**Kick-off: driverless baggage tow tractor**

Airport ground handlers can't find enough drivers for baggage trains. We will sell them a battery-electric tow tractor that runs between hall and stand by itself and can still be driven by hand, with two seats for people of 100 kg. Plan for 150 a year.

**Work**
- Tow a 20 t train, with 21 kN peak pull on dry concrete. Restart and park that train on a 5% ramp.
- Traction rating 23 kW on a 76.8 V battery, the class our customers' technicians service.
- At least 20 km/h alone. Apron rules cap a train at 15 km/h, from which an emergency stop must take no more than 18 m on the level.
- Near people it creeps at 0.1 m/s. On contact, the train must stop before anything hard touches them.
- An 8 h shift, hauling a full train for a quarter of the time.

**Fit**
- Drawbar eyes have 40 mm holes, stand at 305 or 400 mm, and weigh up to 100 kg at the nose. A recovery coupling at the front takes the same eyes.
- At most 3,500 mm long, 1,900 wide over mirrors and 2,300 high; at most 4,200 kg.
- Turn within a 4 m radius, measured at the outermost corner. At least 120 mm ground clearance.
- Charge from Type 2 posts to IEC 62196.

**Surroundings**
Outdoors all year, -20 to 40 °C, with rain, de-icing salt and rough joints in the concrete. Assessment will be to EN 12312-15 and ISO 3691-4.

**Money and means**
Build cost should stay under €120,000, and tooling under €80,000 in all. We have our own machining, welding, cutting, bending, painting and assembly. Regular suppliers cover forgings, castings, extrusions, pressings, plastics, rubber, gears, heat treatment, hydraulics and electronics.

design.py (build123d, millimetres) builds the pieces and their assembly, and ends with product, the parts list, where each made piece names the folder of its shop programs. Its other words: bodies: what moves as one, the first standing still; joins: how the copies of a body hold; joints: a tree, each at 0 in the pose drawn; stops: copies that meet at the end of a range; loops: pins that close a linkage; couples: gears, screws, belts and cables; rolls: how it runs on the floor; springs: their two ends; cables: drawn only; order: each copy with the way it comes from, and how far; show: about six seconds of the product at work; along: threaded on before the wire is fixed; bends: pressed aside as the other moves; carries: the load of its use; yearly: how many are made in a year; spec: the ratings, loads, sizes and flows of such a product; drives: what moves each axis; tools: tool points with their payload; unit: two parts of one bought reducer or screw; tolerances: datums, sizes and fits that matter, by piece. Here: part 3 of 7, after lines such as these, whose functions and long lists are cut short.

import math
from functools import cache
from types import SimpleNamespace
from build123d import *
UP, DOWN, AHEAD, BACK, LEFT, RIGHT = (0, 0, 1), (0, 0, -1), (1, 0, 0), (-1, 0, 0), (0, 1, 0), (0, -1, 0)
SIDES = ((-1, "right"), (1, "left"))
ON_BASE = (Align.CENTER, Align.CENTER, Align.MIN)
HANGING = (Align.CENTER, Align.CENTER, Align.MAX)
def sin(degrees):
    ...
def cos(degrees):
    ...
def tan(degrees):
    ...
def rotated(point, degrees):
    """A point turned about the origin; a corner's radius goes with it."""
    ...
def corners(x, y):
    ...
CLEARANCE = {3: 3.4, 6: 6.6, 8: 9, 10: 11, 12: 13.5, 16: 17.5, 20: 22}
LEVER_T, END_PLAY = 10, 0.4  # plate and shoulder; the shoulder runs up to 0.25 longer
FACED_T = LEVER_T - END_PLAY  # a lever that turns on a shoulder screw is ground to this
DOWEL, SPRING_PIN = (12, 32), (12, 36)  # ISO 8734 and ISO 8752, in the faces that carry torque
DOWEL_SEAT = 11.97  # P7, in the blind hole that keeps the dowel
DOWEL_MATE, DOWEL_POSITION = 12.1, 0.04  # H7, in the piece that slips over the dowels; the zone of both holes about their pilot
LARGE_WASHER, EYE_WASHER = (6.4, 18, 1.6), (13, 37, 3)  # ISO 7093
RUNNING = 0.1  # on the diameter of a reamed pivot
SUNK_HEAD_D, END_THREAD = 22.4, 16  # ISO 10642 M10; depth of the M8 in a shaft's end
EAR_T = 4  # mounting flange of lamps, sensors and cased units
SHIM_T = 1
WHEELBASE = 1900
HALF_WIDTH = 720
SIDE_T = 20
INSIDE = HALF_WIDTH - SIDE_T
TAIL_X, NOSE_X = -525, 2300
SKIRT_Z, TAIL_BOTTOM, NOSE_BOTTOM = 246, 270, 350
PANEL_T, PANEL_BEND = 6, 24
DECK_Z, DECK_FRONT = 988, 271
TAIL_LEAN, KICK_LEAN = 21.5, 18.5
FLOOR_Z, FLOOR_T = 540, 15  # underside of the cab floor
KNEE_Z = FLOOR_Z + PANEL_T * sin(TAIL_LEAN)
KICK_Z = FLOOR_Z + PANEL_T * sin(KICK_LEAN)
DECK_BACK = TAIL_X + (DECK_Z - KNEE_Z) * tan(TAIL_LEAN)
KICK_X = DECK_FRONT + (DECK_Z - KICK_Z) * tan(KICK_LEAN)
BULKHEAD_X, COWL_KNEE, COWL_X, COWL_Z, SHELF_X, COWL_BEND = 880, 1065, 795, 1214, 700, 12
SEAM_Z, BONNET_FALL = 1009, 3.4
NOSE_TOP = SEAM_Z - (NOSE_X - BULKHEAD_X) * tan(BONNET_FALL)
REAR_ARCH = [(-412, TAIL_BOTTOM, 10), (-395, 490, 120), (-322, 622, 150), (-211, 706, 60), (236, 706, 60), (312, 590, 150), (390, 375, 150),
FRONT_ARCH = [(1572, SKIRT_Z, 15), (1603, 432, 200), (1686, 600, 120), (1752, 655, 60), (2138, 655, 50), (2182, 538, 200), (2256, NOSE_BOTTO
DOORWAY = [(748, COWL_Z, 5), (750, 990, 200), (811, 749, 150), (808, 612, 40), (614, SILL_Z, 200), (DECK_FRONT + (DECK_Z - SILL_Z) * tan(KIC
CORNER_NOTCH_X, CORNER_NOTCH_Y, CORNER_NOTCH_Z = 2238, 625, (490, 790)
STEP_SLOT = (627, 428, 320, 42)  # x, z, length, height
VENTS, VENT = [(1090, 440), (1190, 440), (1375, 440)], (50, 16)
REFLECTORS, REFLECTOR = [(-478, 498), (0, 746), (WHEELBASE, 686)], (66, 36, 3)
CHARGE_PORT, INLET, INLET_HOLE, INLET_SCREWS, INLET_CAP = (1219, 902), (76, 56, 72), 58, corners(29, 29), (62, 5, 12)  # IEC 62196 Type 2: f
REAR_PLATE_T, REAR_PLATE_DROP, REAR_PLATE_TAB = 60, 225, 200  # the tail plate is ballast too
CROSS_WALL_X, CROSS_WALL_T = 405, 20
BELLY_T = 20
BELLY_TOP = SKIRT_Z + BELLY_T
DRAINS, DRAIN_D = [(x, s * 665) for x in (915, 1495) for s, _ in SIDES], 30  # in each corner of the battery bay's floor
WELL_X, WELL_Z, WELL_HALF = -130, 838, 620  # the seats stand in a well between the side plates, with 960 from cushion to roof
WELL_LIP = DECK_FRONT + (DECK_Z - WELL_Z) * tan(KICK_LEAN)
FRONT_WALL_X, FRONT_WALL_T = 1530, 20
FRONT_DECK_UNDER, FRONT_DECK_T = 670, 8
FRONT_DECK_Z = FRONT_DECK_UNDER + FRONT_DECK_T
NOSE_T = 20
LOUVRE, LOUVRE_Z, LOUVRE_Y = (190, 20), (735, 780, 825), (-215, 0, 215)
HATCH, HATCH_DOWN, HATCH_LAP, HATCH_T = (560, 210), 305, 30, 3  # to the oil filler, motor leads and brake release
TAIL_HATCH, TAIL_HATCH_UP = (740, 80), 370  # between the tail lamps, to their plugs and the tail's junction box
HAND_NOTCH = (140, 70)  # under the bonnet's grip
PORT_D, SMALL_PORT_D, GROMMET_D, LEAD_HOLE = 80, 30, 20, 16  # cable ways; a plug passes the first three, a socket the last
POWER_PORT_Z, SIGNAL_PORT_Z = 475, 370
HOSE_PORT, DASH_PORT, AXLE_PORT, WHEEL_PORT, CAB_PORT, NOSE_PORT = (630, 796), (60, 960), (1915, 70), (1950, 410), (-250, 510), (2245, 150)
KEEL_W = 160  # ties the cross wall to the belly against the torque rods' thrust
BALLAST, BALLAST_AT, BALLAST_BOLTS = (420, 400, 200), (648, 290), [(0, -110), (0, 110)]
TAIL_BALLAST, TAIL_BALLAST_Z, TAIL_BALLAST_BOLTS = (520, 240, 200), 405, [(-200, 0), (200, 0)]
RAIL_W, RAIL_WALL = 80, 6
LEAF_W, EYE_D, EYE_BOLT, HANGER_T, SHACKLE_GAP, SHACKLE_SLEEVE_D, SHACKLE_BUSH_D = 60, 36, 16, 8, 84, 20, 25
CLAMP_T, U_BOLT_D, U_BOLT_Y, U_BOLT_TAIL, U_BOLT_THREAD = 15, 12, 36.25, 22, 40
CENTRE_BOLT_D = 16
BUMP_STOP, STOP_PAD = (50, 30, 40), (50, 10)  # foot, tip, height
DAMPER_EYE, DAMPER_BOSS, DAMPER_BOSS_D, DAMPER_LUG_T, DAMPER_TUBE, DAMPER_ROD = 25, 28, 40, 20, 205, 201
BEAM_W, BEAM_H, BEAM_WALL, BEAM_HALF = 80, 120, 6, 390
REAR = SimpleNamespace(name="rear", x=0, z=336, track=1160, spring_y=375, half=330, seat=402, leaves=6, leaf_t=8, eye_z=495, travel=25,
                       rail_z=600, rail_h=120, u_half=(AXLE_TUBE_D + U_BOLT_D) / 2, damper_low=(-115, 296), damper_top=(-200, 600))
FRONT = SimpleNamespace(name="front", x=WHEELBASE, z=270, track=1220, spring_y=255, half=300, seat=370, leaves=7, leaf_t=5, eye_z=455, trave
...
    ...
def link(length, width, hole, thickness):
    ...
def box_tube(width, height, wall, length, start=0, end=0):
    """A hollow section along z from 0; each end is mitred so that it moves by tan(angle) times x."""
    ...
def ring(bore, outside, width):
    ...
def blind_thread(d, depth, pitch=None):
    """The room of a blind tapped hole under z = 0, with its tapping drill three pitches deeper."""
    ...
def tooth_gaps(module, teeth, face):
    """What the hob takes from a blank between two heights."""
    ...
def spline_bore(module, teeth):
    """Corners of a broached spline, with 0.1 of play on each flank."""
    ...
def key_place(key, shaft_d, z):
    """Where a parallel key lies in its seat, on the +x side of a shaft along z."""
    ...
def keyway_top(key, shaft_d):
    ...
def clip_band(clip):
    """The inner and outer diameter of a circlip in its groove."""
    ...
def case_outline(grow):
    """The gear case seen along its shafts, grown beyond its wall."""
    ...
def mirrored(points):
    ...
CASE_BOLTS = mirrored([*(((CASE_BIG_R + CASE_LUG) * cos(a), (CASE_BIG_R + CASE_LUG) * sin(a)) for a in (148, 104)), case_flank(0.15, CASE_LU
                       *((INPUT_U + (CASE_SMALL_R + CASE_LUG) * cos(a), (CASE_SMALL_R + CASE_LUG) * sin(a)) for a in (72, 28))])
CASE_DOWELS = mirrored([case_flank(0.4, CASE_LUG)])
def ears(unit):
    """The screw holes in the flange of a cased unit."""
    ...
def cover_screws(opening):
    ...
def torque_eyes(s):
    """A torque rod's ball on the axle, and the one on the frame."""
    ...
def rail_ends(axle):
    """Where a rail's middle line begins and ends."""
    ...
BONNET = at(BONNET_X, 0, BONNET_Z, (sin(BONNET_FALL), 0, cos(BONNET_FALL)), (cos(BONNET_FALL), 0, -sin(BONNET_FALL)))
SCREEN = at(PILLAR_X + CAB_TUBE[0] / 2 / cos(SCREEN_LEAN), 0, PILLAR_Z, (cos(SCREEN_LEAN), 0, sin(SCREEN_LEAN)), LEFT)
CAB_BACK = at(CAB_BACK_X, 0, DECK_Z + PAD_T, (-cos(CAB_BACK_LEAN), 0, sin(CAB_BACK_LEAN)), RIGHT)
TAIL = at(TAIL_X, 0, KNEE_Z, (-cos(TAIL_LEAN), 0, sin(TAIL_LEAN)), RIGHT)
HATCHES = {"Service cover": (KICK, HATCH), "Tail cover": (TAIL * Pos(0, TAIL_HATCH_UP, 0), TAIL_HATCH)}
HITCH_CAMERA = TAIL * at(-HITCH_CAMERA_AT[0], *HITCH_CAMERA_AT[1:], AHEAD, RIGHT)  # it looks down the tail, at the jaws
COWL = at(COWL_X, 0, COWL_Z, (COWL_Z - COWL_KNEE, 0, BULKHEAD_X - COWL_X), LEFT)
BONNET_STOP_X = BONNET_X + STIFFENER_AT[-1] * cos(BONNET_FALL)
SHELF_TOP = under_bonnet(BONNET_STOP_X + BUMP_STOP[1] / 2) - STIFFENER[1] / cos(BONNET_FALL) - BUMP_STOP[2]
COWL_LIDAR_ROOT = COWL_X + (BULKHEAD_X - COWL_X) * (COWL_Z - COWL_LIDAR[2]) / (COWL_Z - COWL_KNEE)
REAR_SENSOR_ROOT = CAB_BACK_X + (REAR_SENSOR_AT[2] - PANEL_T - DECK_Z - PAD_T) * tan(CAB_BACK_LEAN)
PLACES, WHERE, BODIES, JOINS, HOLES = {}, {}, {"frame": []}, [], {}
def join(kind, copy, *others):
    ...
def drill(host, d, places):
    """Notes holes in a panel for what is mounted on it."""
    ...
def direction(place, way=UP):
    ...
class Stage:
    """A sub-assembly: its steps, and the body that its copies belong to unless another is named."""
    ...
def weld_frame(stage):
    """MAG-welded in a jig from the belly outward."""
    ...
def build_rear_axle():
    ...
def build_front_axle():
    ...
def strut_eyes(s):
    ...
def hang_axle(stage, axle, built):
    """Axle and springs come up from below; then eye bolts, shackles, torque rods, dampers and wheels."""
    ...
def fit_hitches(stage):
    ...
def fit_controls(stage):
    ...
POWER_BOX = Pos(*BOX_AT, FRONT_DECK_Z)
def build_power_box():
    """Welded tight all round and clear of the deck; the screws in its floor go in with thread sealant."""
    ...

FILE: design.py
def fit_electrics(stage):
    deck, bulkhead = "Front deck-1", "Bulkhead-1"
    for z, gland in ((POWER_PORT_Z, "Power gland"), (SIGNAL_PORT_Z, "Signal gland")):
        stage.bush("Cable bush", bulkhead, at(BULKHEAD_X, 0, z, AHEAD))
        stage.bush(gland, "Cross wall-1", at(CROSS_WALL_X + CROSS_WALL_T, 0, z, AHEAD))
    for y, z in (HOSE_PORT, DASH_PORT):
        stage.bush("Cable bush", bulkhead, at(BULKHEAD_X, y, z, AHEAD))
    stage.bush("Cable bush", deck, Pos(*AXLE_PORT, FRONT_DECK_Z))
    for x, y in mirrored([NOSE_PORT, WHEEL_PORT]):
        stage.bush("Small cable bush", deck, Pos(x, y, FRONT_DECK_Z))
    for x, y in mirrored([CAB_PORT]):
        stage.bush("Small cable bush", "Seat deck-1", Pos(x, y, DECK_Z))
    extractor = at(BULKHEAD_X, *EXTRACTOR_AT, AHEAD, UP)  # air comes in by the nose's louvres, and leaves under the cab floor
    stage.beyond = [(180, 60, 700)]
    stage.mount("Fan", bulkhead, extractor, holes=FAN_SCREWS)
    stage.beyond = None
    drill(bulkhead, FAN[1], [extractor])
    for piece, y in (("Traction inverter", -450), ("Steering pump", 330)):
        stage.mount(piece, deck, Pos(REAR_ROW - CASED[piece][0] / 2, y, FRONT_DECK_Z), 400)
    stage.mount("Fan", "Traction inverter-1", WHERE["Traction inverter-1"] * Pos(0, 0, CASED["Traction inverter"][2]), 300, FAN_SCREWS)
    for piece, y in (("Charger", -450), ("Converter", -205), ("Buffer battery", -15), ("Vehicle controller", 225), ("Driving computer", 470)):
        stage.mount(piece, deck, at(FRONT_ROW + CASED[piece][0] / 2, y, FRONT_DECK_Z, UP, BACK), 400)
    for piece, y, z in (("Network switch", -250, 900), ("Inertial unit", -40, 830), ("Horn", -460, 900)):
        stage.mount(piece, bulkhead, at(BULKHEAD_X, y, z, AHEAD, DOWN))
    earth = at(*EARTH_AT, FRONT_DECK_Z, UP, RIGHT)
    stage.put("Earth lug", earth, 400)
    stage.put("Screw M6x10", earth * Pos(0, 0, EARTH_LUG[2]), 400)
    drill(deck, 6, [earth])
    stage.take(build_power_box(), UP, 400)
    stage.put("Screw M6x8", spots(POWER_BOX, BOX_SCREWS, BOX_T), 200)
    drill(deck, 6, spots(POWER_BOX, BOX_SCREWS))
    battery = Pos(BATTERY_X, 0, BELLY_TOP)
    stage.put("Traction battery", battery, 1000)
    stage.put("Bolt M12x25", spots(battery, BATTERY_BOLTS, BATTERY_FOOT_T), 900)
    drill("Belly plate-1", 12, spots(battery, BATTERY_BOLTS))
    drill("Belly plate-1", DRAIN_D, spots(Pos(0, 0, BELLY_TOP), DRAINS))


def fit_lamps_and_sensors(stage):
    nose, deck = "Nose plate-1", "Seat deck-1"
    front = lambda y, z: at(NOSE_X, y, z, AHEAD, UP)
    stage.mount("Junction box", nose, at(NOSE_X - NOSE_T, 0, 560, BACK, UP), 150)
    stage.mount("Junction box", deck, at(-200, 0, DECK_Z - PANEL_T, DOWN))
    bumper = front(0, NOSE_BOTTOM + BUMPER[0] / 2)
    stage.put("Bumper edge", bumper, 60)
    stage.put("Bolt M8x35", [place * Rot(180, 0, 0) for place in spots(bumper, BUMPER_BOLTS, -NOSE_T)], 60)
    drill(nose, CLEARANCE[8], spots(bumper, BUMPER_BOLTS))
    drill(nose, LEAD_HOLE, [bumper])
    for s, hand in SIDES:
        stage.mount("Headlamp", nose, front(s * 480, 800), extra="Headlamp lens")
        stage.mount("Stop station", nose, front(s * NOSE_STOP[0], NOSE_STOP[1]), extra="Stop button")
        stage.mount("Sonar", nose, front(s * 400, 480), 100)
        stage.mount("Corner lamp", nose, at(NOSE_X, s * CORNER_NOTCH_Y, CORNER_LAMP_Z, AHEAD, (0, s, 0)), 100, CORNER_LAMP_SCREWS)
        stage.mount("Lidar", "Front deck-1", at(NOSE_LIDAR[0], s * NOSE_LIDAR[1], FRONT_DECK_Z, UP, (1, s, 0)), 150, LIDAR_SCREWS, way=(-1, -s, 0))
        stage.mount("Tail lamp", deck, TAIL * Pos(-s * 490, 320, 0), extra="Tail lamp lens")
        stage.mount("Sonar", "Rear plate-1", at(TAIL_X, s * REAR_SONAR_AT[0], REAR_SONAR_AT[1], BACK, LEFT), 100)
        shelf = Pos(COWL_LIDAR[0], s * COWL_LIDAR[1], COWL_LIDAR[2])
        join("press", "Bulkhead-1", stage.put("Grommet", COWL * Pos(s * COWL_LIDAR[1], -COWL_LEAD, 0), 30))
        stage.put("Lidar", shelf, 100)
        stage.put("Screw M6x10", spots(shelf, LIDAR_SCREWS, EAR_T), 100)
        side = f"{hand.title()} side plate-1"
        join("glue", side, *stage.put("Reflector", [at(x, s * HALF_WIDTH, z, (0, s, 0)) for x, z in REFLECTORS], 20))
    inlet = at(CHARGE_PORT[0], -HALF_WIDTH, CHARGE_PORT[1], RIGHT, UP)
    stage.mount("Charge socket", "Right side plate-1", inlet, 100, INLET_SCREWS)
    stage.put("Charge cap", inlet, 40, body="charge cap")
    drill("Right side plate-1", INLET_HOLE, [inlet])
    for piece, (x, z), extra in (("Stop station", FLANK_STOP, "Stop button"), ("Inching station", INCHING_AT, None)):
        stage.mount(piece, "Left side plate-1", at(x, HALF_WIDTH, z, LEFT, UP), extra=extra)
    stage.beyond = [(-250, 0, 100)]
    stage.mount("Camera", "Camera lug-1", HITCH_CAMERA, 70)
    stage.beyond = None
    grommet = TAIL * Pos(SOCKET_Z - HITCH_CAMERA_AT[0], HITCH_CAMERA_LEAD, 0)
    join("press", deck, stage.put("Grommet", grommet, 20))
    drill(deck, GROMMET_D, [grommet])


CORNER_LAMP_Z, CORNER_LAMP_SCREWS = (CORNER_NOTCH_Z[0] + FRONT_DECK_UNDER) / 2, [(-18, -55), (-18, 55)]
WIPER = SCREEN * Pos(*WIPER_AT, 0) * Rot(180, 0, 0) * Rot(0, 0, 90)

def build_cab():
    cab = Stage("cab")
    back = cab.put("Cab back", Location())
    foot_z, rail_z, lean = DECK_Z + PAD_T, UNDER_ROOF - CAB_TUBE[0] / 2, (cos(SCREEN_LEAN), 0, sin(SCREEN_LEAN))
    pillar_way = (-sin(SCREEN_LEAN), 0, cos(SCREEN_LEAN))
    rails, pillars = [], []
    for s, hand in SIDES:
        foot = cab.put("Cab foot", Pos(CAB_BOLTS[0][0], s * CAB_BOLTS[0][1], foot_z), -60)
        post = cab.put("Cab post", Pos(POST_X, s * TUBE_Y, foot_z + FOOT_T), 200, AHEAD)
        rails.append(cab.put("Cant rail", at(RAIL_BACK, s * TUBE_Y, rail_z, AHEAD, UP), 100, UP))
        pillars.append(cab.put(f"{hand.title()} pillar", at(PILLAR_X, s * TUBE_Y, PILLAR_Z, pillar_way, lean), 100, AHEAD))
        join("weld", back, foot, post, rails[-1])
        join("weld", post, foot, rails[-1])
        join("weld", rails[-1], pillars[-1])
    half = CAB_INSIDE - CAB_TUBE[1]
    join("weld", cab.put("Rear header", at(RAIL_BACK + CAB_TUBE[1] / 2, -half, rail_z, LEFT, UP), 100, UP), *rails)
    header_at = SCREEN * Pos(-half, PILLAR_L - CAB_TUBE[1] / 2, -CAB_TUBE[0] / 2)
    header = cab.put("Front header", at(*header_at.position, LEFT, lean), 100, UP)
    sill = cab.put("Screen sill", Pos(PILLAR_X, 0, COWL_Z + PAD_T), -60)
    frame = cab.put("Screen frame", SCREEN, 60)
    roof = cab.put("Roof", Pos(0, 0, UNDER_ROOF), 60)
    for other in (header, sill, frame):
        join("weld", other, *pillars)
    join("weld", frame, sill)
    join("weld", header, bracket := cab.put("Stereo bracket", Pos(STEREO_AT), 100, BACK))
    join("weld", roof, *rails, "Rear header-1", frame, back)
    arm = cab.put("Camera arm", Pos(CAMERA_ARM[0] + 40, CAMERA_ARM[2], ROOF_Z), 60)
    join("weld", roof, arm)
    shelf = cab.put("Sensor shelf", Pos(*REAR_SENSOR_AT) * Pos(0, 0, -PANEL_T), 100, BACK)
    join("weld", back, shelf, gusset := cab.put("Sensor gusset", upright(REAR_SENSOR_ROOT, REAR_SENSOR_AT[1] + 16, REAR_SENSOR_AT[2] - PANEL_T, 1, PANEL_T), 100, BACK))
    join("weld", shelf, gusset)
    for name, place, panel in (("Windscreen", SCREEN * Pos(0, WINDSCREEN_UP, CAB_T), frame), ("Rear window", CAB_BACK * Pos(0, REAR_WINDOW_UP, 0), back)):
        join("glue", cab.put(f"{name} seal", place, 60), panel, cab.put(name, place * Pos(0, 0, SEAL_T), 60))
    cab.unit([("Wiper motor", WIPER, "frame"), ("Wiper spindle", WIPER, "wiper")], 60)
    cab.put("Button screw M6x10", [place * Rot(180, 0, 0) for place in spots(WIPER, WIPER_SCREWS, -CAB_T)], 40)
    drill(frame, CLEARANCE[6], spots(WIPER, WIPER_SCREWS))
    drill(frame, LEAD_HOLE, [WIPER])
    join("press", "Wiper spindle-1", cab.put("Wiper arm", SCREEN * Pos(*WIPER_AT, CAB_T) * Rot(0, 0, WIPER_PARK), 60, body="wiper"))  # on a splined taper with a nut
    cab.mount("Stereo camera", bracket, at(*STEREO_AT, DOWN))
    cab.mount("Junction box", "Rear header-1", at(RAIL_BACK + CAB_TUBE[1], 0, rail_z, AHEAD, UP))
    cab.mount("Beacon", roof, Pos(*BEACON_AT, ROOF_Z), extra="Beacon lens")
    for panel, place in ((roof, Pos(*ROOF_LEAD, ROOF_Z)), (back, CAB_BACK * Pos(*BACK_LEAD, 0))):
        join("press", cab.put("Grommet", place, 30), panel)
    cab.mount("Rear camera", arm, at(CAMERA_ARM[0] + 40, CAMERA_ARM[2], ROOF_Z + PANEL_T, UP, BACK), holes=ears("Camera"))
    cab.mount("Rear sensor", shelf, at(*REAR_SENSOR_AT, UP, BACK))
    for (s, _), pillar in zip(SIDES, pillars):
        cab.mount("Antenna", roof, Pos(ANTENNA_AT[0], s * ANTENNA_AT[1], ROOF_Z))
        cab.mount("Mirror", pillar, at(PILLAR_X - MIRROR_UP * tan(SCREEN_LEAN), s * CAB_INSIDE, PILLAR_Z + MIRROR_UP, (0, s, 0), (-s, 0, 0)), holes=MIRROR_SCREWS)
    cab.mount("Radio antenna", roof, Pos(*RADIO_AT, ROOF_Z))
    posts = spots(Pos(0, 0, ROOF_Z), CAP_POSTS)
    cab.clinch(roof, posts)
    cab.put("Cap post", posts, 60)
    cab.put("Roof cap", Pos(0, 0, CAP_Z[0]), 150)
    cab.put("Large washer", spots(Pos(0, 0, CAP_Z[1]), CAP_POSTS), 40)
    cab.put("Button screw M6x16", spots(Pos(0, 0, CAP_Z[1]), CAP_POSTS, LARGE_WASHER[2]), 40)
    return cab


def fit_cab(stage):
    bolts = []
    for (x, y, z), host in zip(CAB_BOLTS, ("Seat deck-1", "Bulkhead-1")):
        stage.put("Pad sleeve", [Pos(x, s * y, z) for s, _ in SIDES], 60)
        stage.put("Cab pad", [Pos(x, s * y, z - (PAD_FREE - PAD_T) / 2) for s, _ in SIDES], 60)
        bolts += [at(x, s * y, z - PANEL_T, DOWN) for s, _ in SIDES]
        drill(host, CLEARANCE[12], bolts[-2:])
    stage.take(build_cab(), UP, 1000)
    for bolt in bolts[:2]:
        stage.put("Bolt M12x35", bolt, 340)
    stage.beyond = [(-150, 0, 0)]
    for bolt in bolts[2:]:
        stage.put("Bolt M12x35", bolt, 100)
    stage.beyond = None
    stage.put("Lock nut M12", [bolt * Rot(180, 0, 0) * Pos(0, 0, PANEL_T + PAD_T + FOOT_T) for bolt in bolts], 30)


LATCH = BONNET * Pos(LATCH_AT, 0, -BONNET_T)


def fit_bonnet(stage):
    stops = [Pos(BONNET_STOP_X, s * BONNET_STOP_Y, SHELF_TOP) for s, _ in SIDES]
    stage.put("Bump stop", stops, 100)
    lid = Stage("bonnet", "bonnet")
    skin = lid.put("Bonnet", BONNET)
    nose = lid.put("Bonnet nose", BONNET * at(BONNET_L - BONNET_T, 0, 0, AHEAD), 60)
    join("weld", nose, skin, lid.put("Bonnet grip", BONNET * at(BONNET_L - BONNET_T - GRIP_D / 2, -GRIP_L / 2, GRIP_D / 2 - BONNET_H, LEFT), 100, direction(BONNET, DOWN)))
    ribs = lid.put("Bonnet stiffener", [BONNET * at(x, -CAB_HALF, -BONNET_T - STIFFENER[1] / 2, LEFT) for x in STIFFENER_AT], 100, DOWN)
    join("weld", skin, *ribs)
    for rib, piece, (x, z), y, thickness in ((ribs[0], "Bonnet hinge", BONNET_HINGE, HINGE_Y - LEVER_T + END_PLAY / 2, FACED_T), (ribs[1], "Strut lug", STRUT_TOP, INSIDE - STRUT_BOSS, STRUT_LUG_T)):
        for s, _ in SIDES:
            join("weld", lid.put(piece, upright(x, y, z, s, thickness), 100, direction(BONNET, DOWN)), skin, rib)
    lid.unit([("Bonnet latch", LATCH, "bonnet"), ("Latch tongue", LATCH, "latch")], -150)
    lid.put("Button screw M6x10", spots(LATCH, LATCH_SCREWS, BONNET_T), 40)
    for s, hand in SIDES:
        (top, foot), strut = strut_eyes(s), "Locking strut" if s > 0 else "Gas strut"
        lid.unit([(f"{strut} tube", at(*top, foot - top, LEFT), f"{hand} strut tube"), (f"{strut} rod", at(*foot, top - foot, LEFT), f"{hand} strut rod")], 200, DOWN)
        lid.put("Shoulder screw 10x10", at(top.X, s * (INSIDE - STRUT_BOSS), top.Z, (0, -s, 0)), 60)
        lid.put("Hinge block", upright(BONNET_HINGE[0], HINGE_Y, BONNET_HINGE[1], s, HINGE_BLOCK_T), 100, DOWN, "frame")
        lid.put("Shoulder screw 12x10", at(BONNET_HINGE[0], s * HINGE_Y, BONNET_HINGE[1], (0, -s, 0)), 60, body="frame")
    stage.beyond = [(100, 0, 0)]
    stage.take(lid, UP, 70)
    stage.beyond = None
    striker = at(NOSE_X, 0, round((LATCH * Pos(30, 0, -LATCH_DEPTH)).position.Z + 6.5), AHEAD)
    stage.put("Bolt M12x70", striker, 100)
    drill("Nose plate-1", 12, [striker])
    for s, _ in SIDES:
        bolts = [at(BULKHEAD_X - PANEL_T, s * (HINGE_Y + HINGE_BLOCK_T / 2), BONNET_HINGE[1] + z, BACK) for z in HINGE_BOLTS]
        stage.put("Bolt M8x16", bolts, 180)
        drill("Bulkhead-1", CLEARANCE[8], bolts)
    for s, _ in SIDES:
        stage.beyond = [(600, 0, 20), (590, -s * 385, 0), (0, 0, -25), (300, 0, 0)]
        stage.put("Shoulder screw 10x10", at(STRUT_FOOT[0], s * (INSIDE - STRUT_BOSS), STRUT_FOOT[1], (0, -s, 0)), 60)
    stage.beyond = None
    join("glue", stage.put("Cowl seal", Location(), 30, (1, 0, 1)), "Bulkhead-1")


# Screws in tapped holes go in with thread locker. Frame and cab are painted after welding, before anything is screwed on.
LINE = Stage("tractor")
weld_frame(LINE)
fit_lamps_and_sensors(LINE)
hang_axle(LINE, REAR, build_rear_axle())
hang_axle(LINE, FRONT, build_front_axle())
fit_hitches(LINE)
fit_controls(LINE)
fit_electrics(LINE)
fit_cab(LINE)
fit_bonnet(LINE)


# ================================================================ frame
def mounting_holes(piece, depth):
    """The holes that the layout has noted for a panel, as solids to take from it."""
    return [place * Cylinder(d / 2, 2 * depth + 1, mode=Mode.PRIVATE) for d, places in HOLES[piece].items() for place in places]


def side_plate():
    low, high = CORNER_NOTCH_Z
    with BuildSketch() as sketch:
        add(outline([(TAIL_X, TAIL_BOTTOM, 20), *REAR_ARCH, *FRONT_ARCH, (NOSE_X, NOSE_BOTTOM), (NOSE_X, low), (CORNER_NOTCH_X, low, 12), (CORNER_NOTCH_X, high, 12), (NOSE_X, high),
                     (NOSE_X, NOSE_TOP), (BULKHEAD_X, SEAM_Z, 3), (BULKHEAD_X, COWL_KNEE, COWL_BEND + PANEL_T), (COWL_X, COWL_Z, COWL_BEND + PANEL_T), *DOORWAY,
                     (DECK_FRONT, DECK_Z, PANEL_BEND + PANEL_T), (DECK_BACK, DECK_Z, PANEL_BEND + PANEL_T), (TAIL_X, KNEE_Z)]))
        with Locations(STEP_SLOT[:2]):
            SlotOverall(*STEP_SLOT[2:], mode=Mode.SUBTRACT)
        with Locations(*VENTS):
            SlotOverall(*VENT, mode=Mode.SUBTRACT)
    return sketch.sketch


@cache
def make_left_side_plate():
    with BuildPart() as part:
        extrude(side_plate(), SIDE_T)
        add(mounting_holes("Left side plate", SIDE_T), mode=Mode.SUBTRACT)
    return part.part


@cache
def make_right_side_plate():
    with BuildPart() as part:
        extrude(side_plate(), SIDE_T)
        add(mounting_holes("Right side plate", SIDE_T), mode=Mode.SUBTRACT)
    return part.part


def full_width_plate(piece, length, thickness, across=Align.CENTER):
    """A plate from side to side, with its mounting holes."""
    with BuildPart() as part:
        with BuildSketch():
            Rectangle(length, 2 * INSIDE, align=(Align.MIN, across))
        extrude(amount=thickness)
        add(mounting_holes(piece, thickness), mode=Mode.SUBTRACT)
    return part.part


@cache
def make_belly_plate():
    return full_width_plate("Belly plate", FRONT_WALL_X + FRONT_WALL_T - BULKHEAD_X + PANEL_T, BELLY_T)


@cache
def make_front_deck():
    return full_width_plate("Front deck", NOSE_X - NOSE_T - FRONT_WALL_X, FRONT_DECK_T)


@cache
def make_floor_plate():
    with BuildPart() as part:
        add(full_width_plate("Floor plate", BULKHEAD_X - PANEL_T - KICK_X, FLOOR_T))
        with Locations(*[(BALLAST_AT[0] - KICK_X, s * BALLAST_AT[1]) for s, _ in SIDES]), Locations(*BALLAST_BOLTS):
            Hole(CLEARANCE[20] / 2)
    return part.part


@cache
def make_front_wall():
    with BuildPart() as part:
        with BuildSketch():
            Rectangle(2 * INSIDE, FRONT_DECK_UNDER - BELLY_TOP, align=(Align.CENTER, Align.MIN))
        extrude(amount=FRONT_WALL_T)
    return part.part


@cache
def make_cross_wall():
    with BuildPart() as part:
        with BuildSketch():
            Rectangle(2 * INSIDE, FLOOR_Z - SKIRT_Z, align=(Align.CENTER, Align.MIN))
        extrude(amount=CROSS_WALL_T)
        add(mounting_holes("Cross wall", CROSS_WALL_T), mode=Mode.SUBTRACT)
    return part.part


@cache
def make_keel():
    with BuildPart() as part:
        with BuildSketch():
            Rectangle(BULKHEAD_X - PANEL_T - CROSS_WALL_X - CROSS_WALL_T, KEEL_W, align=(Align.MIN, Align.CENTER))
        extrude(amount=BELLY_T)
    return part.part


@cache
def make_torque_bracket():
    eye = torque_eyes(1)[1]
    roots = [relative((CROSS_WALL_X, z), (eye.X, eye.Z)) for z in (SKIRT_Z, SKIRT_Z + TORQUE_LUG_ROOT)]
    return lug(*roots, TORQUE_LUG_R, ROD_END.d + RUNNING, TORQUE_LUG_T)


BULKHEAD_LINE = [(SHELF_X, COWL_Z), (COWL_X, COWL_Z), (BULKHEAD_X, COWL_KNEE), (BULKHEAD_X, BELLY_TOP)]
DECK_LINE = [(TAIL_X, KNEE_Z), (DECK_BACK, DECK_Z), (DECK_FRONT, DECK_Z), (KICK_X, KICK_Z)]


@cache
def make_bulkhead():
    with BuildPart() as part:
        with BuildSketch(Plane.XZ):
            add(folded(BULKHEAD_LINE, PANEL_T, COWL_BEND))
        extrude(amount=INSIDE, both=True)
        add(mounting_holes("Bulkhead", PANEL_T + DASH_T), mode=Mode.SUBTRACT)
        with Locations(COWL), Locations(*[(s * COWL_LIDAR[1], -COWL_LEAD) for s, _ in SIDES]):
            Hole(GROMMET_D / 2, PANEL_T + 1)
    return part.part


@cache
def make_seat_deck():
    with BuildPart() as part:
        with BuildSketch(Plane.XZ):
            add(folded(DECK_LINE, PANEL_T, PANEL_BEND))
        extrude(amount=INSIDE, both=True)
        add(mounting_holes("Seat deck", PANEL_T), mode=Mode.SUBTRACT)
        for place, opening in HATCHES.values():
            with BuildSketch(Plane(place)):
                RectangleRounded(*opening, 25)
            extrude(amount=-PANEL_T, mode=Mode.SUBTRACT)
        lip = [(WELL_LIP + reach * cos(KICK_LEAN), WELL_Z + reach * sin(KICK_LEAN)) for reach in (-20, 20)]
        with BuildSketch(Plane.XZ):
            Polygon((WELL_X, DECK_Z + 10), (WELL_X, WELL_Z), *lip, (lip[1][0], DECK_Z + 10), align=None)
        extrude(amount=WELL_HALF, both=True, mode=Mode.SUBTRACT)
    return part.part


WELL_LINE = [(WELL_X, DECK_Z - PANEL_T), (WELL_X, WELL_Z), (WELL_LIP - PANEL_T * cos(KICK_LEAN), WELL_Z)]


@cache
def make_seat_pan():
    with BuildPart() as part:
        with BuildSketch(Plane.XZ):
            add(folded(WELL_LINE, PANEL_T, PANEL_T))
        extrude(amount=WELL_HALF, both=True)
        add(mounting_holes("Seat pan", PANEL_T), mode=Mode.SUBTRACT)
    return part.part


@cache
def make_well_cheek():
    back, low, high = WELL_X - PANEL_T, WELL_Z - PANEL_T, DECK_Z - PANEL_T
    behind_kick = lambda z: (DECK_FRONT + (DECK_Z - z) * tan(KICK_LEAN) - PANEL_T / cos(KICK_LEAN), z)
    with BuildPart() as part:
        with BuildSketch():
            add(outline([(back, low, 2 * PANEL_T), behind_kick(low), (*behind_kick(high), PANEL_BEND), (back, high)]))
        extrude(amount=PANEL_T)
    return part.part


@cache
def make_camera_lug():
    root = HITCH_CAMERA_AT[2]
    with BuildPart() as part:
        with BuildSketch():
            add(outline([(-35, root), (-25, -46, 10), (25, -46, 10), (35, root)]))
        extrude(amount=PANEL_T)
        add(mounting_holes("Camera lug", PANEL_T), mode=Mode.SUBTRACT)
    return part.part


def cover(opening):
    with BuildPart() as part:
        with BuildSketch():
            RectangleRounded(opening[0] + 2 * HATCH_LAP, opening[1] + 2 * HATCH_LAP, 20)
            with Locations(*cover_screws(opening)):
                Circle(CLEARANCE[6] / 2, mode=Mode.SUBTRACT)
        extrude(amount=HATCH_T)
    return part.part


@cache
def make_service_cover():
    return cover(HATCH)


@cache
def make_tail_cover():
    return cover(TAIL_HATCH)


@cache
def make_seat_bar():
    with BuildPart() as part:
        with BuildSketch():
            RectangleRounded(*SEAT_BAR[:2], 6)
            with GridLocations(2 * SEAT_BOLTS[-1][0], 0, 2, 1):
                Circle(8 / 2, mode=Mode.SUBTRACT)
        extrude(amount=SEAT_BAR[2])
    return part.part


@cache
def make_rear_plate():
    half = [(REAR_PLATE_TAB, REAR_PLATE_DROP), (REAR_PLATE_TAB + 60, TAIL_BOTTOM), (INSIDE, TAIL_BOTTOM), (INSIDE, FLOOR_Z)]
    with BuildPart() as part:
        with BuildSketch():
            Polygon(*half, *[(-y, z) for y, z in half[::-1]], align=None)
            with Locations((0, HITCH_Z)), Locations(*HITCH_BOLTS):
                Circle(20 / 2, mode=Mode.SUBTRACT)
            with Locations((0, TAIL_BALLAST_Z)), Locations(*TAIL_BALLAST_BOLTS):
                Circle(CLEARANCE[20] / 2, mode=Mode.SUBTRACT)
        extrude(amount=REAR_PLATE_T)
        with Locations(*HOLES["Rear plate"][LEAD_HOLE]):
            Hole(LEAD_HOLE / 2, REAR_PLATE_T)
        with Locations(*HOLES["Rear plate"][6]):
            add(blind_thread(6, 10), mode=Mode.SUBTRACT)
    return part.part


@cache
def make_nose_plate():
    low, high = CORNER_NOTCH_Z
    half = [(INSIDE, NOSE_BOTTOM), (INSIDE, low), (CORNER_NOTCH_Y, low, 4), (CORNER_NOTCH_Y, high, 4), (INSIDE, high), (INSIDE, NOSE_TOP)]
    with BuildPart() as part:
        with BuildSketch():
            add(outline(half + [(-y, *rest) for y, *rest in half[::-1]]))
            with Locations(*[(y, z) for y in LOUVRE_Y for z in LOUVRE_Z]):
                SlotOverall(*LOUVRE, mode=Mode.SUBTRACT)
            with Locations((LOUVRE_Y[0], NOSE_TOP), (LOUVRE_Y[-1], NOSE_TOP)):
                RectangleRounded(*HAND_NOTCH, 20, mode=Mode.SUBTRACT)
            with Locations((0, (sum(FRONT_JAW_Z) + JAW_T) / 2)):
                RectangleRounded(FRONT_MOUTH_W, FRONT_JAW_Z[1] - FRONT_JAW_Z[0] - JAW_T, 15, mode=Mode.SUBTRACT)
        extrude(amount=NOSE_T)
        add(mounting_holes("Nose plate", NOSE_T), mode=Mode.SUBTRACT)
    return part.part


def rail(axle, start, end):
    """A frame rail along z, its height along x, with the bore of the shackle bush and room for the bump stop's stud."""
    back, front = rail_ends(axle)
    with BuildPart() as part:
        add(box_tube(axle.rail_h, RAIL_W, RAIL_WALL, front - back, start, end))
        with Locations(at(0, 0, axle.x - axle.half - back, LEFT)):
            Hole(SHACKLE_BUSH_D / 2, RAIL_W)
        with Locations(at(-axle.rail_h / 2, 0, axle.x - back, BACK)):
            Hole(CLEARANCE[10] / 2, 2 * RAIL_WALL)
    return part.part


@cache
def make_rear_rail():
    return rail(REAR, TAIL_LEAN, -KICK_LEAN)


@cache
def make_front_rail():
    return rail(FRONT, 0, 0)


def hanger(axle):
    top = axle.rail_z - axle.eye_z + 10
    return lug((-60, top), (45, top), 28, EYE_BOLT + 0.5, HANGER_T)


@cache
def make_rear_hanger():
    return hanger(REAR)


@cache
def make_front_hanger():
    return hanger(FRONT)


@cache
def make_rear_shackle():
    return link(REAR.rail_z - REAR.eye_z, 50, EYE_BOLT + 0.5, HANGER_T)


@cache
def make_front_shackle():
    return link(FRONT.rail_z - FRONT.eye_z, 50, EYE_BOLT + 0.5, HANGER_T)


@cache
def make_damper_boss():
    return ring(12, DAMPER_BOSS_D, DAMPER_BOSS)


@cache
def make_stop_pad():
    return ring(10, *STOP_PAD)


@cache
def make_strut_boss():
    return ring(8, STRUT_BOSS_D, STRUT_BOSS)


@cache
def make_stop_shelf():
    root, (length, width, thickness) = NOSE_X - NOSE_T - BONNET_STOP_X, STOP_SHELF
    with BuildPart() as part:
        with BuildSketch():
            add(outline([(root - length, -width / 2, 15), (root, -width / 2), (root, width / 2), (root - length, width / 2, 15)]))
            Circle(10 / 2, mode=Mode.SUBTRACT)
        extrude(amount=thickness)
    return part.part


LIDAR_SHELF_KNEE, LIDAR_SHELF_DROP = COWL_LIDAR_ROOT - COWL_LIDAR[0], 60
LIDAR_SHELF_LINE = [(LIDAR_SHELF_KNEE + LIDAR_SHELF_DROP * (BULKHEAD_X - COWL_X) / (COWL_Z - COWL_KNEE), -LIDAR_SHELF_DROP), (LIDAR_SHELF_KNEE, 0), (42, 0)]


@cache
def make_lidar_shelf():
    """Its flange lies on the cowl."""
    with BuildPart() as part:
        with BuildSketch(Plane.XZ):
            add(folded(LIDAR_SHELF_LINE, PANEL_T, PANEL_T))
        extrude(amount=58, both=True)
        fillet(part.edges().filter_by(Axis.Z).group_by(Axis.X)[-1], 30)
        with Locations(*LIDAR_SCREWS):
            Hole(6 / 2, PANEL_T)
    return part.part


def slab(size, bolts, z, way):
    with BuildPart() as part:
        with BuildSketch():
            RectangleRounded(*size[:2], 20)
        extrude(amount=size[2])
        with Locations(*[at(x, y, z, way) for x, y in bolts]):
            add(blind_thread(20, 45), mode=Mode.SUBTRACT)
    return part.part


@cache
def make_floor_ballast():
    return slab(BALLAST, BALLAST_BOLTS, BALLAST[2], UP)


@cache
def make_tail_ballast():
    return slab(TAIL_BALLAST, TAIL_BALLAST_BOLTS, 0, DOWN)


# ================================================================ drive axle
def gear_case_room():
    with BuildPart() as part:
        extrude(case_outline(-CASE_WALL), CASE_DEPTH, taper=CASE_DRAFT)
        fillet(part.edges().group_by(Axis.Z)[-1], 6)
    return part.part


def case_flange():
    with BuildSketch() as sketch:
        add(case_outline(CASE_RIM))
        with Locations(*CASE_BOLTS, *CASE_DOWELS):
            Circle(CASE_LUG_R)
        fillet([v for v in sketch.vertices() if sharp(sketch, v)], 6)
    return sketch.sketch


def gear_case_outside(stock=0):
    """One half as it is cast, but solid, with that stock on the joint face and the bosses."""
    roof = CASE_DEPTH + CASE_ROOF
    with BuildPart() as part:
        extrude(case_outline(0), roof, taper=CASE_DRAFT)
        fillet(part.edges().group_by(Axis.Z)[-1], 10)
        with BuildSketch(Plane.XY.offset(roof)) as bosses:
            for centre, radius in CASE_BOSSES + [(centre, PLUG_BOSS_R) for centre in CASE_PLUGS]:
                with Locations(centre):
                    Circle(radius)
            fillet([v for v in bosses.vertices() if sharp(bosses, v)], 12)
        extrude(amount=CASE_FACE - roof + stock, taper=CASE_DRAFT)
        extrude(case_flange(), CASE_LUG_T, taper=CASE_DRAFT)
        for height, radius in ((roof, 4), (CASE_LUG_T, 3)):
            level = part.faces().filter_by(Plane.XY).sort_by(lambda face: abs(face.center().Z - height))[0]
            fillet([edge for wire in level.inner_wires() for edge in wire.edges()], radius)
        if stock:
            extrude(case_flange(), -stock)
    return part.part


@cache
def make_gear_case_half():
    with BuildPart() as part:
        add(gear_case_outside())
        add(gear_case_room(), mode=Mode.SUBTRACT)
        for u, bearing, bore, depth in ((0, DIFF_BEARING, TUBE_PILOT, CASE_FACE), (LAY_U, LAY_BEARING, LAY_RELIEF, seat_z(LAY_BEARING) + SHIM_T + LAY_RELIEF_DEPTH), (INPUT_U, INPUT_BEARING, INPUT_SEAL[1], CASE_FACE)):
            with Locations((u, 0, 0)):
                Cylinder(cup_seat(bearing), seat_z(bearing) + SHIM_T, align=ON_BASE, mode=Mode.SUBTRACT)
                Cylinder(bore / 2, depth, align=ON_BASE, mode=Mode.SUBTRACT)
        for u, floor in oil_ways():
            with BuildSketch(), Locations((u, 0)):
                SlotOverall(*OIL_WAY)
            extrude(amount=floor, mode=Mode.SUBTRACT)
        with Locations((INPUT_U, 0, CASE_FACE)):
            Hole(MOTOR_PILOT / 2, MOTOR_PILOT_DEPTH)
            with Locations(*MOTOR_PLATE_SCREWS):
                add(blind_thread(10, 18), mode=Mode.SUBTRACT)
        with Locations((0, 0, CASE_FACE)):
            with Locations(*TUBE_BOLTS):
                add(blind_thread(12, 20), mode=Mode.SUBTRACT)
            with Locations(*TUBE_DOWELS):
                Hole(DOWEL_SEAT / 2, TUBE_DOWEL_DEPTH + 0.5)
            with Locations(*CASE_PLUGS):
                Hole(16 / 2, CASE_FACE - CASE_DEPTH)
        with Locations((0, 0, CASE_LUG_T)):
            with Locations(*CASE_BOLTS):
                CounterBoreHole(CLEARANCE[10] / 2, SPOT_FACE_D / 2, CASE_LUG_T - CASE_FLANGE_T, CASE_LUG_T)
            with Locations(*CASE_DOWELS):
                Hole(DOWEL_PILOT_D / 2, CASE_LUG_T)
        with Locations(*CASE_DOWELS):
            Cylinder(10 / 2, DOWEL_DEPTH, align=ON_BASE, mode=Mode.SUBTRACT)
    return part.part


@cache
def make_final_gear():
    with BuildPart() as part:
        add(turned(FINAL_GEAR))
        rim = part.edges().filter_by(GeomType.CIRCLE).filter_by(lambda edge: abs(edge.radius - FINAL_RIM_R) < 0.01)
        fillet(rim.sort_by(Axis.Z)[1:3], WEB_FILLET)
        add(tooth_gaps(FINAL_MODULE, FINAL_TEETH, FINAL_FACE), mode=Mode.SUBTRACT)
        for holes, d in ((RING_BOLTS, CLEARANCE[12]), (RING_PINS, SPRING_PIN[0]), (RIM_HOLES, RIM_HOLE_D)):
            with Locations(*holes):
                Hole(d / 2)
    return part.part


@cache
def make_first_gear():
    with BuildPart() as part:
        add(turned(FIRST_GEAR))
        add(tooth_gaps(FIRST_MODULE, FIRST_TEETH, FIRST_FACE), mode=Mode.SUBTRACT)
        Box(keyway_top("lay", LAY_SEAT_D), KEY["lay"][0], CONE_SEAT, align=(Align.MIN, Align.CENTER, Align.MIN), mode=Mode.SUBTRACT)
    return part.part


@cache
def make_key(key):
    width, height, length, _ = KEY[key]
    with BuildPart() as part:
        with BuildSketch():
            SlotOverall(length, width)
        extrude(amount=height)
    return part.part

@cache
def make_layshaft():
    with BuildPart() as part:
        add(turned(LAYSHAFT))
        add(tooth_gaps(FINAL_MODULE, PINION_TEETH, LAY_PINION_FACE), mode=Mode.SUBTRACT)
        with Locations(key_place("lay", LAY_SEAT_D, LAY_KEY_AT)):
            add(make_key("lay"), mode=Mode.SUBTRACT)
    return part.part


@cache
def make_input_shaft():
    with BuildPart() as part:
        add(turned(INPUT_SHAFT))
        add(tooth_gaps(FIRST_MODULE, PINION_TEETH, INPUT_PINION_FACE), mode=Mode.SUBTRACT)
        with BuildSketch(Plane.XZ), Locations(*[(INPUT_NECK_R, s * (CASE_FACE + INPUT_NECK_END) / 2) for s, _ in SIDES]):
            RectangleRounded(10, INPUT_NECK_END - CASE_FACE, INPUT_NECK_FILLET, align=(Align.MIN, Align.CENTER))
        revolve(axis=Axis.Z, mode=Mode.SUBTRACT)
        for face in INPUT_SPLINES:
            add(tooth_gaps(*INPUT_SPLINE, face), mode=Mode.SUBTRACT)
    return part.part


def adapter_plate(shape, screws, thread):
    """Between the gear case and a unit on the input shaft, whose pilot passes through it."""
    with BuildPart() as part:
        with BuildSketch():
            add(shape)
            Circle(MOTOR_PILOT / 2 + 1, mode=Mode.SUBTRACT)
            with Locations(*screws):
                Circle(thread / 2, mode=Mode.SUBTRACT)
        extrude(amount=MOTOR_PLATE_T)
        with Locations((0, 0, MOTOR_PLATE_T)), Locations(*MOTOR_PLATE_SCREWS):
            CounterSinkHole(CLEARANCE[10] / 2, SUNK_HEAD_D / 2, counter_sink_angle=90)
    return part.part


@cache
def make_motor_plate():
    return adapter_plate(RectangleRounded(MOTOR_PLATE, MOTOR_PLATE, 18), MOTOR_BOLTS, 12)


@cache
def make_brake_plate():
    return adapter_plate(Circle(BRAKE_D / 2 + 3.5), BRAKE_SCREWS, 8)


@cache
def make_axle_tube():
    return turned(axle_tube_section(TUBE_L))


@cache
def make_long_axle_tube():
    return turned(axle_tube_section(LONG_TUBE_L))


@cache
def make_tube_flange():
    with BuildPart() as part:
        add(turned(TUBE_FLANGE))
        with Locations(*TUBE_BOLTS):
            Hole(CLEARANCE[12] / 2)
        with Locations(*TUBE_DOWELS):
            Hole(DOWEL_MATE / 2)
    return part.part


def tab_keyway(nut, thread):
    """The room of the tab washer's inner tab, along a spindle's thread and open at its end."""
    _, width, depth = TAB_WASHER[nut[0]]
    with BuildPart() as part:
        with BuildSketch(Plane((nut[0] / 2 - depth, 0, thread[1]), x_dir=UP, z_dir=AHEAD)):
            SlotCenterToCenter(2 * (thread[1] - thread[0]), width)
        extrude(amount=2 * depth)
    return part.part


@cache
def shoulder_root(part, z):
    """The edge where a journal meets its shoulder."""
    return part.edges().filter_by(GeomType.CIRCLE).filter_by(lambda edge: abs(edge.arc_center.Z - z) < 0.01).sort_by(SortBy.RADIUS)[0]


def make_rear_spindle():
    with BuildPart() as part:
        add(turned(REAR_SPINDLE))
        fillet(shoulder_root(part, SPINDLE_SHOULDER), CONE_CORNER[REAR_HUB_BEARING])
        add(tab_keyway(HUB_NUT, SPINDLE_THREAD), mode=Mode.SUBTRACT)
    return part.part


@cache
def make_caliper_bracket():
    horn, nose = [(30, 76, 40), (-118, 100, 20), (-120, 56, 10), (-84, 40, 10)], WHEEL_SENSOR_AT[0] + 20
    horns = [rotated(point, CALIPER_DROP) for point in horn + [(x, -y, r) for x, y, r in horn[::-1]]]
    with BuildPart() as part:
        with BuildSketch():
            add(outline([(nose, 16, 10), *horns, (nose, -16, 10)]))
            Circle(BRACKET_SEAT_D / 2 + 0.15, mode=Mode.SUBTRACT)
            with Locations(*[rotated(bolt, CALIPER_DROP) for bolt in CALIPER_BOLTS]):
                Circle(CLEARANCE[12] / 2, mode=Mode.SUBTRACT)
            with Locations(WHEEL_SENSOR_AT):
                Circle(12 / 2, mode=Mode.SUBTRACT)
        extrude(amount=CALIPER_BRACKET_T)
    return part.part


@cache
def make_saddle():
    top = REAR.seat - REAR.z
    with BuildPart() as part:
        with BuildSketch():
            add(outline([(-70, 20, 3), (70, 20, 3), (70, top, 3), (-70, top, 3)]))
            Circle(TUBE_R, mode=Mode.SUBTRACT)
        extrude(amount=LEAF_W)
        with Locations(at(0, top, LEAF_W / 2, LEFT)):
            Hole(CENTRE_BOLT_D / 2 + 0.25)
    return part.part


def tube_lug(eye, spread, radius, hole, thickness):
    """A lug whose root lies on the axle tube, so many degrees to each side."""
    centre = relative((REAR.x, REAR.z), eye)
    toward = math.degrees(math.atan2(centre[1], centre[0]))
    roots = [(centre[0] - TUBE_R * cos(toward + way * spread), centre[1] - TUBE_R * sin(toward + way * spread)) for way in (-1, 1)]
    with BuildPart() as part:
        add(lug(*roots, radius, hole, thickness))
        with Locations(centre):
            Hole(TUBE_R)
    return part.part


@cache
def make_rear_damper_lug():
    return tube_lug(REAR.damper_low, 50, 20, 12, DAMPER_LUG_T)


@cache
def make_torque_lug():
    eye = torque_eyes(1)[0]
    return tube_lug((eye.X, eye.Z), 60, TORQUE_LUG_R, ROD_END.d + RUNNING, TORQUE_LUG_T)


@cache
def make_torque_rod():
    flats, length, depth = TORQUE_BAR
    with BuildPart() as part:
        add(hexagon(flats, length))
        with Locations(at(0, 0, 0, DOWN), at(0, 0, length)):
            add(blind_thread(ROD_END.d, depth, ROD_END.pitch), mode=Mode.SUBTRACT)
    return part.part


@cache
def make_rear_hub():
    with BuildPart() as part:
        add(turned(REAR_HUB))
        with Locations(*REAR_TYRE.studs):
            Hole(REAR_TYRE.stud / 2)
        for face, bolts, thread, dowels in ((at(0, 0, 0, DOWN), DISC_BOLTS, (10, 22), DISC_DOWELS), (at(0, 0, HUB_OUT - HUB_IN), DRIVE_BOLTS, (12, 25), DRIVE_DOWELS)):
            with Locations(face):
                with Locations(*bolts):
                    add(blind_thread(*thread), mode=Mode.SUBTRACT)
                with Locations(*dowels):
                    Hole(DOWEL_SEAT / 2, DRIVE_DOWEL_DEPTH + 0.5)
                    with Locations((0, 0, -DRIVE_DOWEL_DEPTH - 0.5)):
                        Cone(0, DOWEL_SEAT / 2, DOWEL_SEAT / 2 / tan(59), align=HANGING, mode=Mode.SUBTRACT)
    return part.part


def half_shaft(length):
    with BuildPart() as part:
        add(turned(half_shaft_section(length)))
        with BuildSketch(Plane.XZ), Locations((SHAFT_NECK_R, SHAFT_SPLINES[0]), (SHAFT_NECK_R, length - SHAFT_SPLINES[1] - SHAFT_RELIEF)):
            RectangleRounded(3 * SHAFT_NECK_FILLET, SHAFT_RELIEF, SHAFT_NECK_FILLET, align=(Align.MIN, Align.MIN))
        revolve(axis=Axis.Z, mode=Mode.SUBTRACT)
        for face in half_shaft_splines(length):
            add(tooth_gaps(*SPLINE, face), mode=Mode.SUBTRACT)
        with Locations((0, 0, length)):
            add(blind_thread(8, END_THREAD), mode=Mode.SUBTRACT)
    return part.part


@cache
def make_half_shaft():
    return half_shaft(SHAFT_L)


@cache
def make_long_half_shaft():
    return half_shaft(LONG_SHAFT_L)


@cache
def make_drive_flange():
    with BuildPart() as part:
        add(turned(DRIVE_FLANGE))
        with BuildSketch():
            Polygon(*spline_bore(*SPLINE), align=None)
            with Locations(*DRIVE_BOLTS):
                Circle(CLEARANCE[12] / 2)
            with Locations(*DRIVE_DOWELS):
                Circle(DOWEL_MATE / 2)
        extrude(amount=DRIVE_FLANGE_T, mode=Mode.SUBTRACT)
    return part.part


@cache
def make_hub_cover():
    with BuildPart() as part:
        with BuildSketch():
            Circle(HUB_D / 2)
            Circle(CLEARANCE[8] / 2, mode=Mode.SUBTRACT)
            with Locations(*DRIVE_BOLTS):
                Circle(HUB_COVER_HOLE / 2, mode=Mode.SUBTRACT)
        extrude(amount=HUB_COVER_T)
    return part.part


def spring_plate(axle):
    with BuildPart() as part:
        with BuildSketch():
            RectangleRounded(2 * axle.u_half + 44, 2 * U_BOLT_Y + 44, 15)
            with Locations(*corners(axle.u_half, U_BOLT_Y)):
                Circle(CLEARANCE[U_BOLT_D] / 2, mode=Mode.SUBTRACT)
            Circle(CENTRE_BOLT_D / 2 + 0.25, mode=Mode.SUBTRACT)
        extrude(amount=CLAMP_T)
    return part.part


@cache
def make_rear_spring_plate():
    return spring_plate(REAR)


@cache
def make_front_spring_plate():
    return spring_plate(FRONT)


# ================================================================ steer axle
@cache
def make_axle_beam():
    return box_tube(BEAM_W, BEAM_H, BEAM_WALL, 2 * BEAM_HALF)


@cache
def make_cylinder_pad():
    with BuildPart() as part:
        with BuildSketch():
            RectangleRounded(*RAM_PAD[:2], 12)
            with Locations(*RAM_BOLTS):
                Circle(12 / 2, mode=Mode.SUBTRACT)
        extrude(amount=RAM_PAD[2])
    return part.part


def fork_plate(bore):
    root = FORK_ROOT - KINGPIN_Y
    return lug((root, -BEAM_W / 2), (root, BEAM_W / 2), FORK_EYE_R, bore, FORK_T)


@cache
def make_lower_fork_plate():
    return fork_plate(FORK_BORES[0])


@cache
def make_upper_fork_plate():
    with BuildPart() as part:
        add(fork_plate(FORK_BORES[1]))
        with Locations((-ANGLE_SENSOR_Y, 0)):
            Hole(12 / 2)
    return part.part


SPRING_SEAT = (100, LEAF_W, FRONT.seat - FRONT.z - BEAM_H / 2)


@cache
def make_spring_seat():
    with BuildPart() as part:
        Box(*SPRING_SEAT, align=ON_BASE)
        Hole(CENTRE_BOLT_D / 2 + 0.25)
    return part.part


@cache
def make_front_damper_lug():
    root = WHEELBASE + BEAM_W / 2 - FRONT.damper_low[0]
    return lug((root, -36), (root, 36), 20, 12, DAMPER_LUG_T)


@cache
def make_knuckle():
    """The spindle is spigoted, dowelled and bolted to its milled +y face."""
    with BuildPart() as part:
        with BuildSketch(Plane.XY.offset(KNUCKLE_LOW)):
            with Locations((0, KNUCKLE_STOCK / 2)):
                Rectangle(KNUCKLE_W, KNUCKLE - KNUCKLE_STOCK)
            Circle(KING_BUSH[1] / 2, mode=Mode.SUBTRACT)
        extrude(amount=KNUCKLE_TOP - KNUCKLE_LOW)
        with Locations(at(0, COLLAR[0], 0, LEFT)):
            Hole(SPINDLE_PILOT[0] / 2, SPINDLE_PILOT[1] + 1)
            with Locations(*SPINDLE_BOLTS):
                add(blind_thread(12, 26), mode=Mode.SUBTRACT)
            with Locations(*SPINDLE_DOWELS):
                Hole(DOWEL_SEAT / 2, SPINDLE_DOWEL_DEPTH + 0.5)
    return part.part


@cache
def make_front_spindle():
    with BuildPart() as part:
        add(turned(FRONT_SPINDLE))
        fillet(shoulder_root(part, FRONT_CONES[0]), CONE_CORNER[FRONT_INNER_BEARING])
        add(tab_keyway(FRONT_NUT, FRONT_THREAD), mode=Mode.SUBTRACT)
        with Locations(*SPINDLE_BOLTS):
            Hole(CLEARANCE[12] / 2)
        with Locations(*SPINDLE_DOWELS):
            Hole(DOWEL_MATE / 2)
    return part.part


@cache
def make_steering_arm():
    root = -ARM_EYE[0] - KNUCKLE_W / 2
    return lug((root, -ARM_EYE[1] - 28), (root, -ARM_EYE[1] + 28), ARM_EYE_R, LINK_BUSH_D, ARM_T)


@cache
def make_steering_link():
    return link(LINK_L, LINK_W, LINK_BOLT + 0.5, LINK_T)


@cache
def make_kingpin():
    return turned(KINGPIN)


@cache
def make_front_hub():
    with BuildPart() as part:
        add(turned(FRONT_HUB))
        with Locations(*FRONT_TYRE.studs):
            Hole(FRONT_TYRE.stud / 2)
    return part.part


# ================================================================ hitches
@cache
def make_hitch_plate():
    with BuildPart() as part:
        with BuildSketch():
            RectangleRounded(*HITCH_PLATE[:2], 20)
            with Locations(*HITCH_BOLTS):
                Circle(CLEARANCE[20] / 2, mode=Mode.SUBTRACT)
        extrude(amount=HITCH_PLATE[2])
    return part.part


@cache
def make_hitch_jaw():
    root = TAIL_X - HITCH_PLATE[2] - PIN_X
    return lug((root, -JAW_ROOT), (root, JAW_ROOT), JAW_R, JAW_HOLE, JAW_T)


@cache
def make_pin_guide():
    return turned(PIN_GUIDE)


@cache
def make_hitch_pin():
    with BuildPart() as part:
        add(turned(HITCH_PIN))
        with Locations(at(0, -PIN_FLAT, PIN_EYE_Z - PIN_TIP, RIGHT)):
            Box(60, 40, 30, align=ON_BASE, mode=Mode.SUBTRACT)
            Hole(10 / 2)
    return part.part


@cache
def make_lever_bracket():
    roots = [relative((TAIL_X + (z - KNEE_Z) * tan(TAIL_LEAN), z), LEVER_PIVOT) for z in (LEVER_PIVOT[1] - 85, LEVER_PIVOT[1] + 40)]
    with BuildPart() as part:
        add(lug(*roots, 60, 10, LEVER_T))
        for point, thread in ((LEVER_STOP, 8), (PLUNGER_AT, PLUNGER_THREAD[0])):
            with Locations(point):
                Hole(thread / 2)
    return part.part


@cache
def make_hitch_lever():
    """The sector at its hub has a hole for the plunger with the pin down, and one with the pin up."""
    down, up = Vector(PLUNGER_R, 0), Vector(PLUNGER_R * cos(LEVER_SWING), PLUNGER_R * sin(LEVER_SWING))
    with BuildPart() as part:
        with BuildSketch():
            SlotCenterPoint(((LEVER_L + LEVER_GRIP) / 2, 0), (LEVER_L + LEVER_GRIP, 0), LEVER_W)
            for middle in (up / 2, (up + down) / 2):
                SlotCenterPoint(middle, up, LEVER_W - 6)
            with Locations(down, up):
                Circle((PLUNGER_PIN + 0.2) / 2, mode=Mode.SUBTRACT)
            Circle((12 + RUNNING) / 2, mode=Mode.SUBTRACT)
            with Locations((LEVER_L, 0), (LEVER_L + LEVER_GRIP, 0)):
                Circle(10 / 2, mode=Mode.SUBTRACT)
        extrude(amount=FACED_T)
    return part.part


@cache
def make_hitch_link():
    knee, eye = (relative(point, (PIN_X, PIN_EYE_Z)) for point in (LINK_KNEE, LEVER_EYE))
    with BuildPart() as part:
        with BuildSketch():
            for end in ((0, 0), eye):
                SlotCenterPoint(((end[0] + knee[0]) / 2, (end[1] + knee[1]) / 2), end, 28)
            with Locations((0, 0), eye):
                Circle((12 + RUNNING) / 2, mode=Mode.SUBTRACT)
        extrude(amount=FACED_T)
    return part.part


@cache
def make_front_jaw():
    return lug((-FRONT_PIN_OUT, -FRONT_MOUTH_W / 2 - 20), (-FRONT_PIN_OUT, FRONT_MOUTH_W / 2 + 20), FRONT_JAW_R, 31, JAW_T)


@cache
def make_front_pin():
    with BuildPart() as part:
        add(turned(FRONT_PIN))
        with Locations(at(0, 0, KEEPER_UP, LEFT)):
            Cylinder((KEEPER_D + 0.2) / 2, 2 * FRONT_PIN[3][0], mode=Mode.SUBTRACT)
    return part.part


# ================================================================ controls
COLUMN_KNEE = (BULKHEAD_X - PANEL_T - COLUMN_FOOT[0] - COLUMN_PLATE_T * sin(COLUMN_LEAN)) / cos(COLUMN_LEAN)
COLUMN_PLATE_LINE = [(COLUMN_KNEE + 85 * sin(COLUMN_LEAN), 85 * cos(COLUMN_LEAN)), (COLUMN_KNEE, 0), (-60, 0)]


@cache
def make_column_plate():
    with BuildPart() as part:
        with BuildSketch(Plane.XZ):
            add(folded(COLUMN_PLATE_LINE, COLUMN_PLATE_T, COLUMN_PLATE_BEND))
        extrude(amount=60, both=True)
        Hole(44 / 2, COLUMN_PLATE_T)
        with Locations(*COLUMN_BOLTS):
            Hole(CLEARANCE[10] / 2, COLUMN_PLATE_T)
    return part.part


@cache
def make_column_flange():
    with BuildPart() as part:
        with BuildSketch():
            RectangleRounded(100, 100, 12)
            Circle(32 / 2, mode=Mode.SUBTRACT)
            with Locations(*COLUMN_BOLTS):
                Circle(CLEARANCE[10] / 2, mode=Mode.SUBTRACT)
        extrude(amount=COLUMN_PLATE_T)
    return part.part


def clip_groove(clip):
    """The room of a circlip over the column's bearing."""
    with BuildPart() as part:
        with Locations((0, 0, COLUMN_GROOVES)):
            add(ring(*clip_band(clip), clip.groove_w))
    return part.part


@cache
def make_column_tube():
    with BuildPart() as part:
        add(turned(COLUMN_TUBE))
        add(clip_groove(BORE_CLIP), mode=Mode.SUBTRACT)
    return part.part


@cache
def make_column_shaft():
    with BuildPart() as part:
        add(turned(COLUMN_SHAFT))
        add(clip_groove(SHAFT_CLIP), mode=Mode.SUBTRACT)
        with Locations(*[key_place("column", 25, z) for z in COLUMN_KEYS[:2]]):
            add(make_key("column"), mode=Mode.SUBTRACT)
        with Locations(key_place("wheel", 20, COLUMN_KEYS[2])):
            add(make_key("wheel"), mode=Mode.SUBTRACT)
        with Locations((0, 0, COLUMN_END)):
            add(blind_thread(8, END_THREAD), mode=Mode.SUBTRACT)
    return part.part


@cache
def make_pedal_bracket():
    root = BULKHEAD_X - PANEL_T - PEDAL_PIVOT[0]
    return lug((root, -32), (root, 40), 18, 10, LEVER_T)


@cache
def make_pedal_arm():
    toe = [(PEDAL_TOE[0] + way * 22 * sin(PEDAL_FACE_LEAN), PEDAL_TOE[1] + way * 22 * cos(PEDAL_FACE_LEAN)) for way in (1, -1)]
    with BuildPart() as part:
        with BuildSketch():
            add(outline([(19, 19, 18), (-19, 19, 18), (-19, -150, 80), (-85, -262, 8), *toe, (-75, -312, 20), (19, -150, 120)]))
            Circle((12 + RUNNING) / 2, mode=Mode.SUBTRACT)
            with Locations((0, -PEDAL_DROP)):
                Circle((CLEVIS_PIN + RUNNING) / 2, mode=Mode.SUBTRACT)
        extrude(amount=FACED_T)
    return part.part


@cache
def make_pedal_pad():
    with BuildPart() as part:
        with BuildSketch():
            RectangleRounded(*PEDAL_PAD[:2], 10)
            with GridLocations(56, 18, 2, 3):
                SlotOverall(18, 7, mode=Mode.SUBTRACT)
        extrude(amount=PEDAL_PAD[2])
    return part.part


@cache
def make_dashboard():
    with BuildPart() as part:
        with BuildSketch(Plane.XZ):
            add(folded(DASH_LINE, DASH_T, DASH_BEND))
        extrude(amount=DASH_HALF, both=True)
        add(mounting_holes("Dashboard", DASH_T), mode=Mode.SUBTRACT)
    return part.part


# ================================================================ cab
CAB_BACK_SECTION, CAB_BACK_LINE = Plane(CAB_BACK * Rot(-90, 0, 0)), [(CAB_HALF, 60), (CAB_HALF, 0), (-CAB_HALF, 0), (-CAB_HALF, 60)]
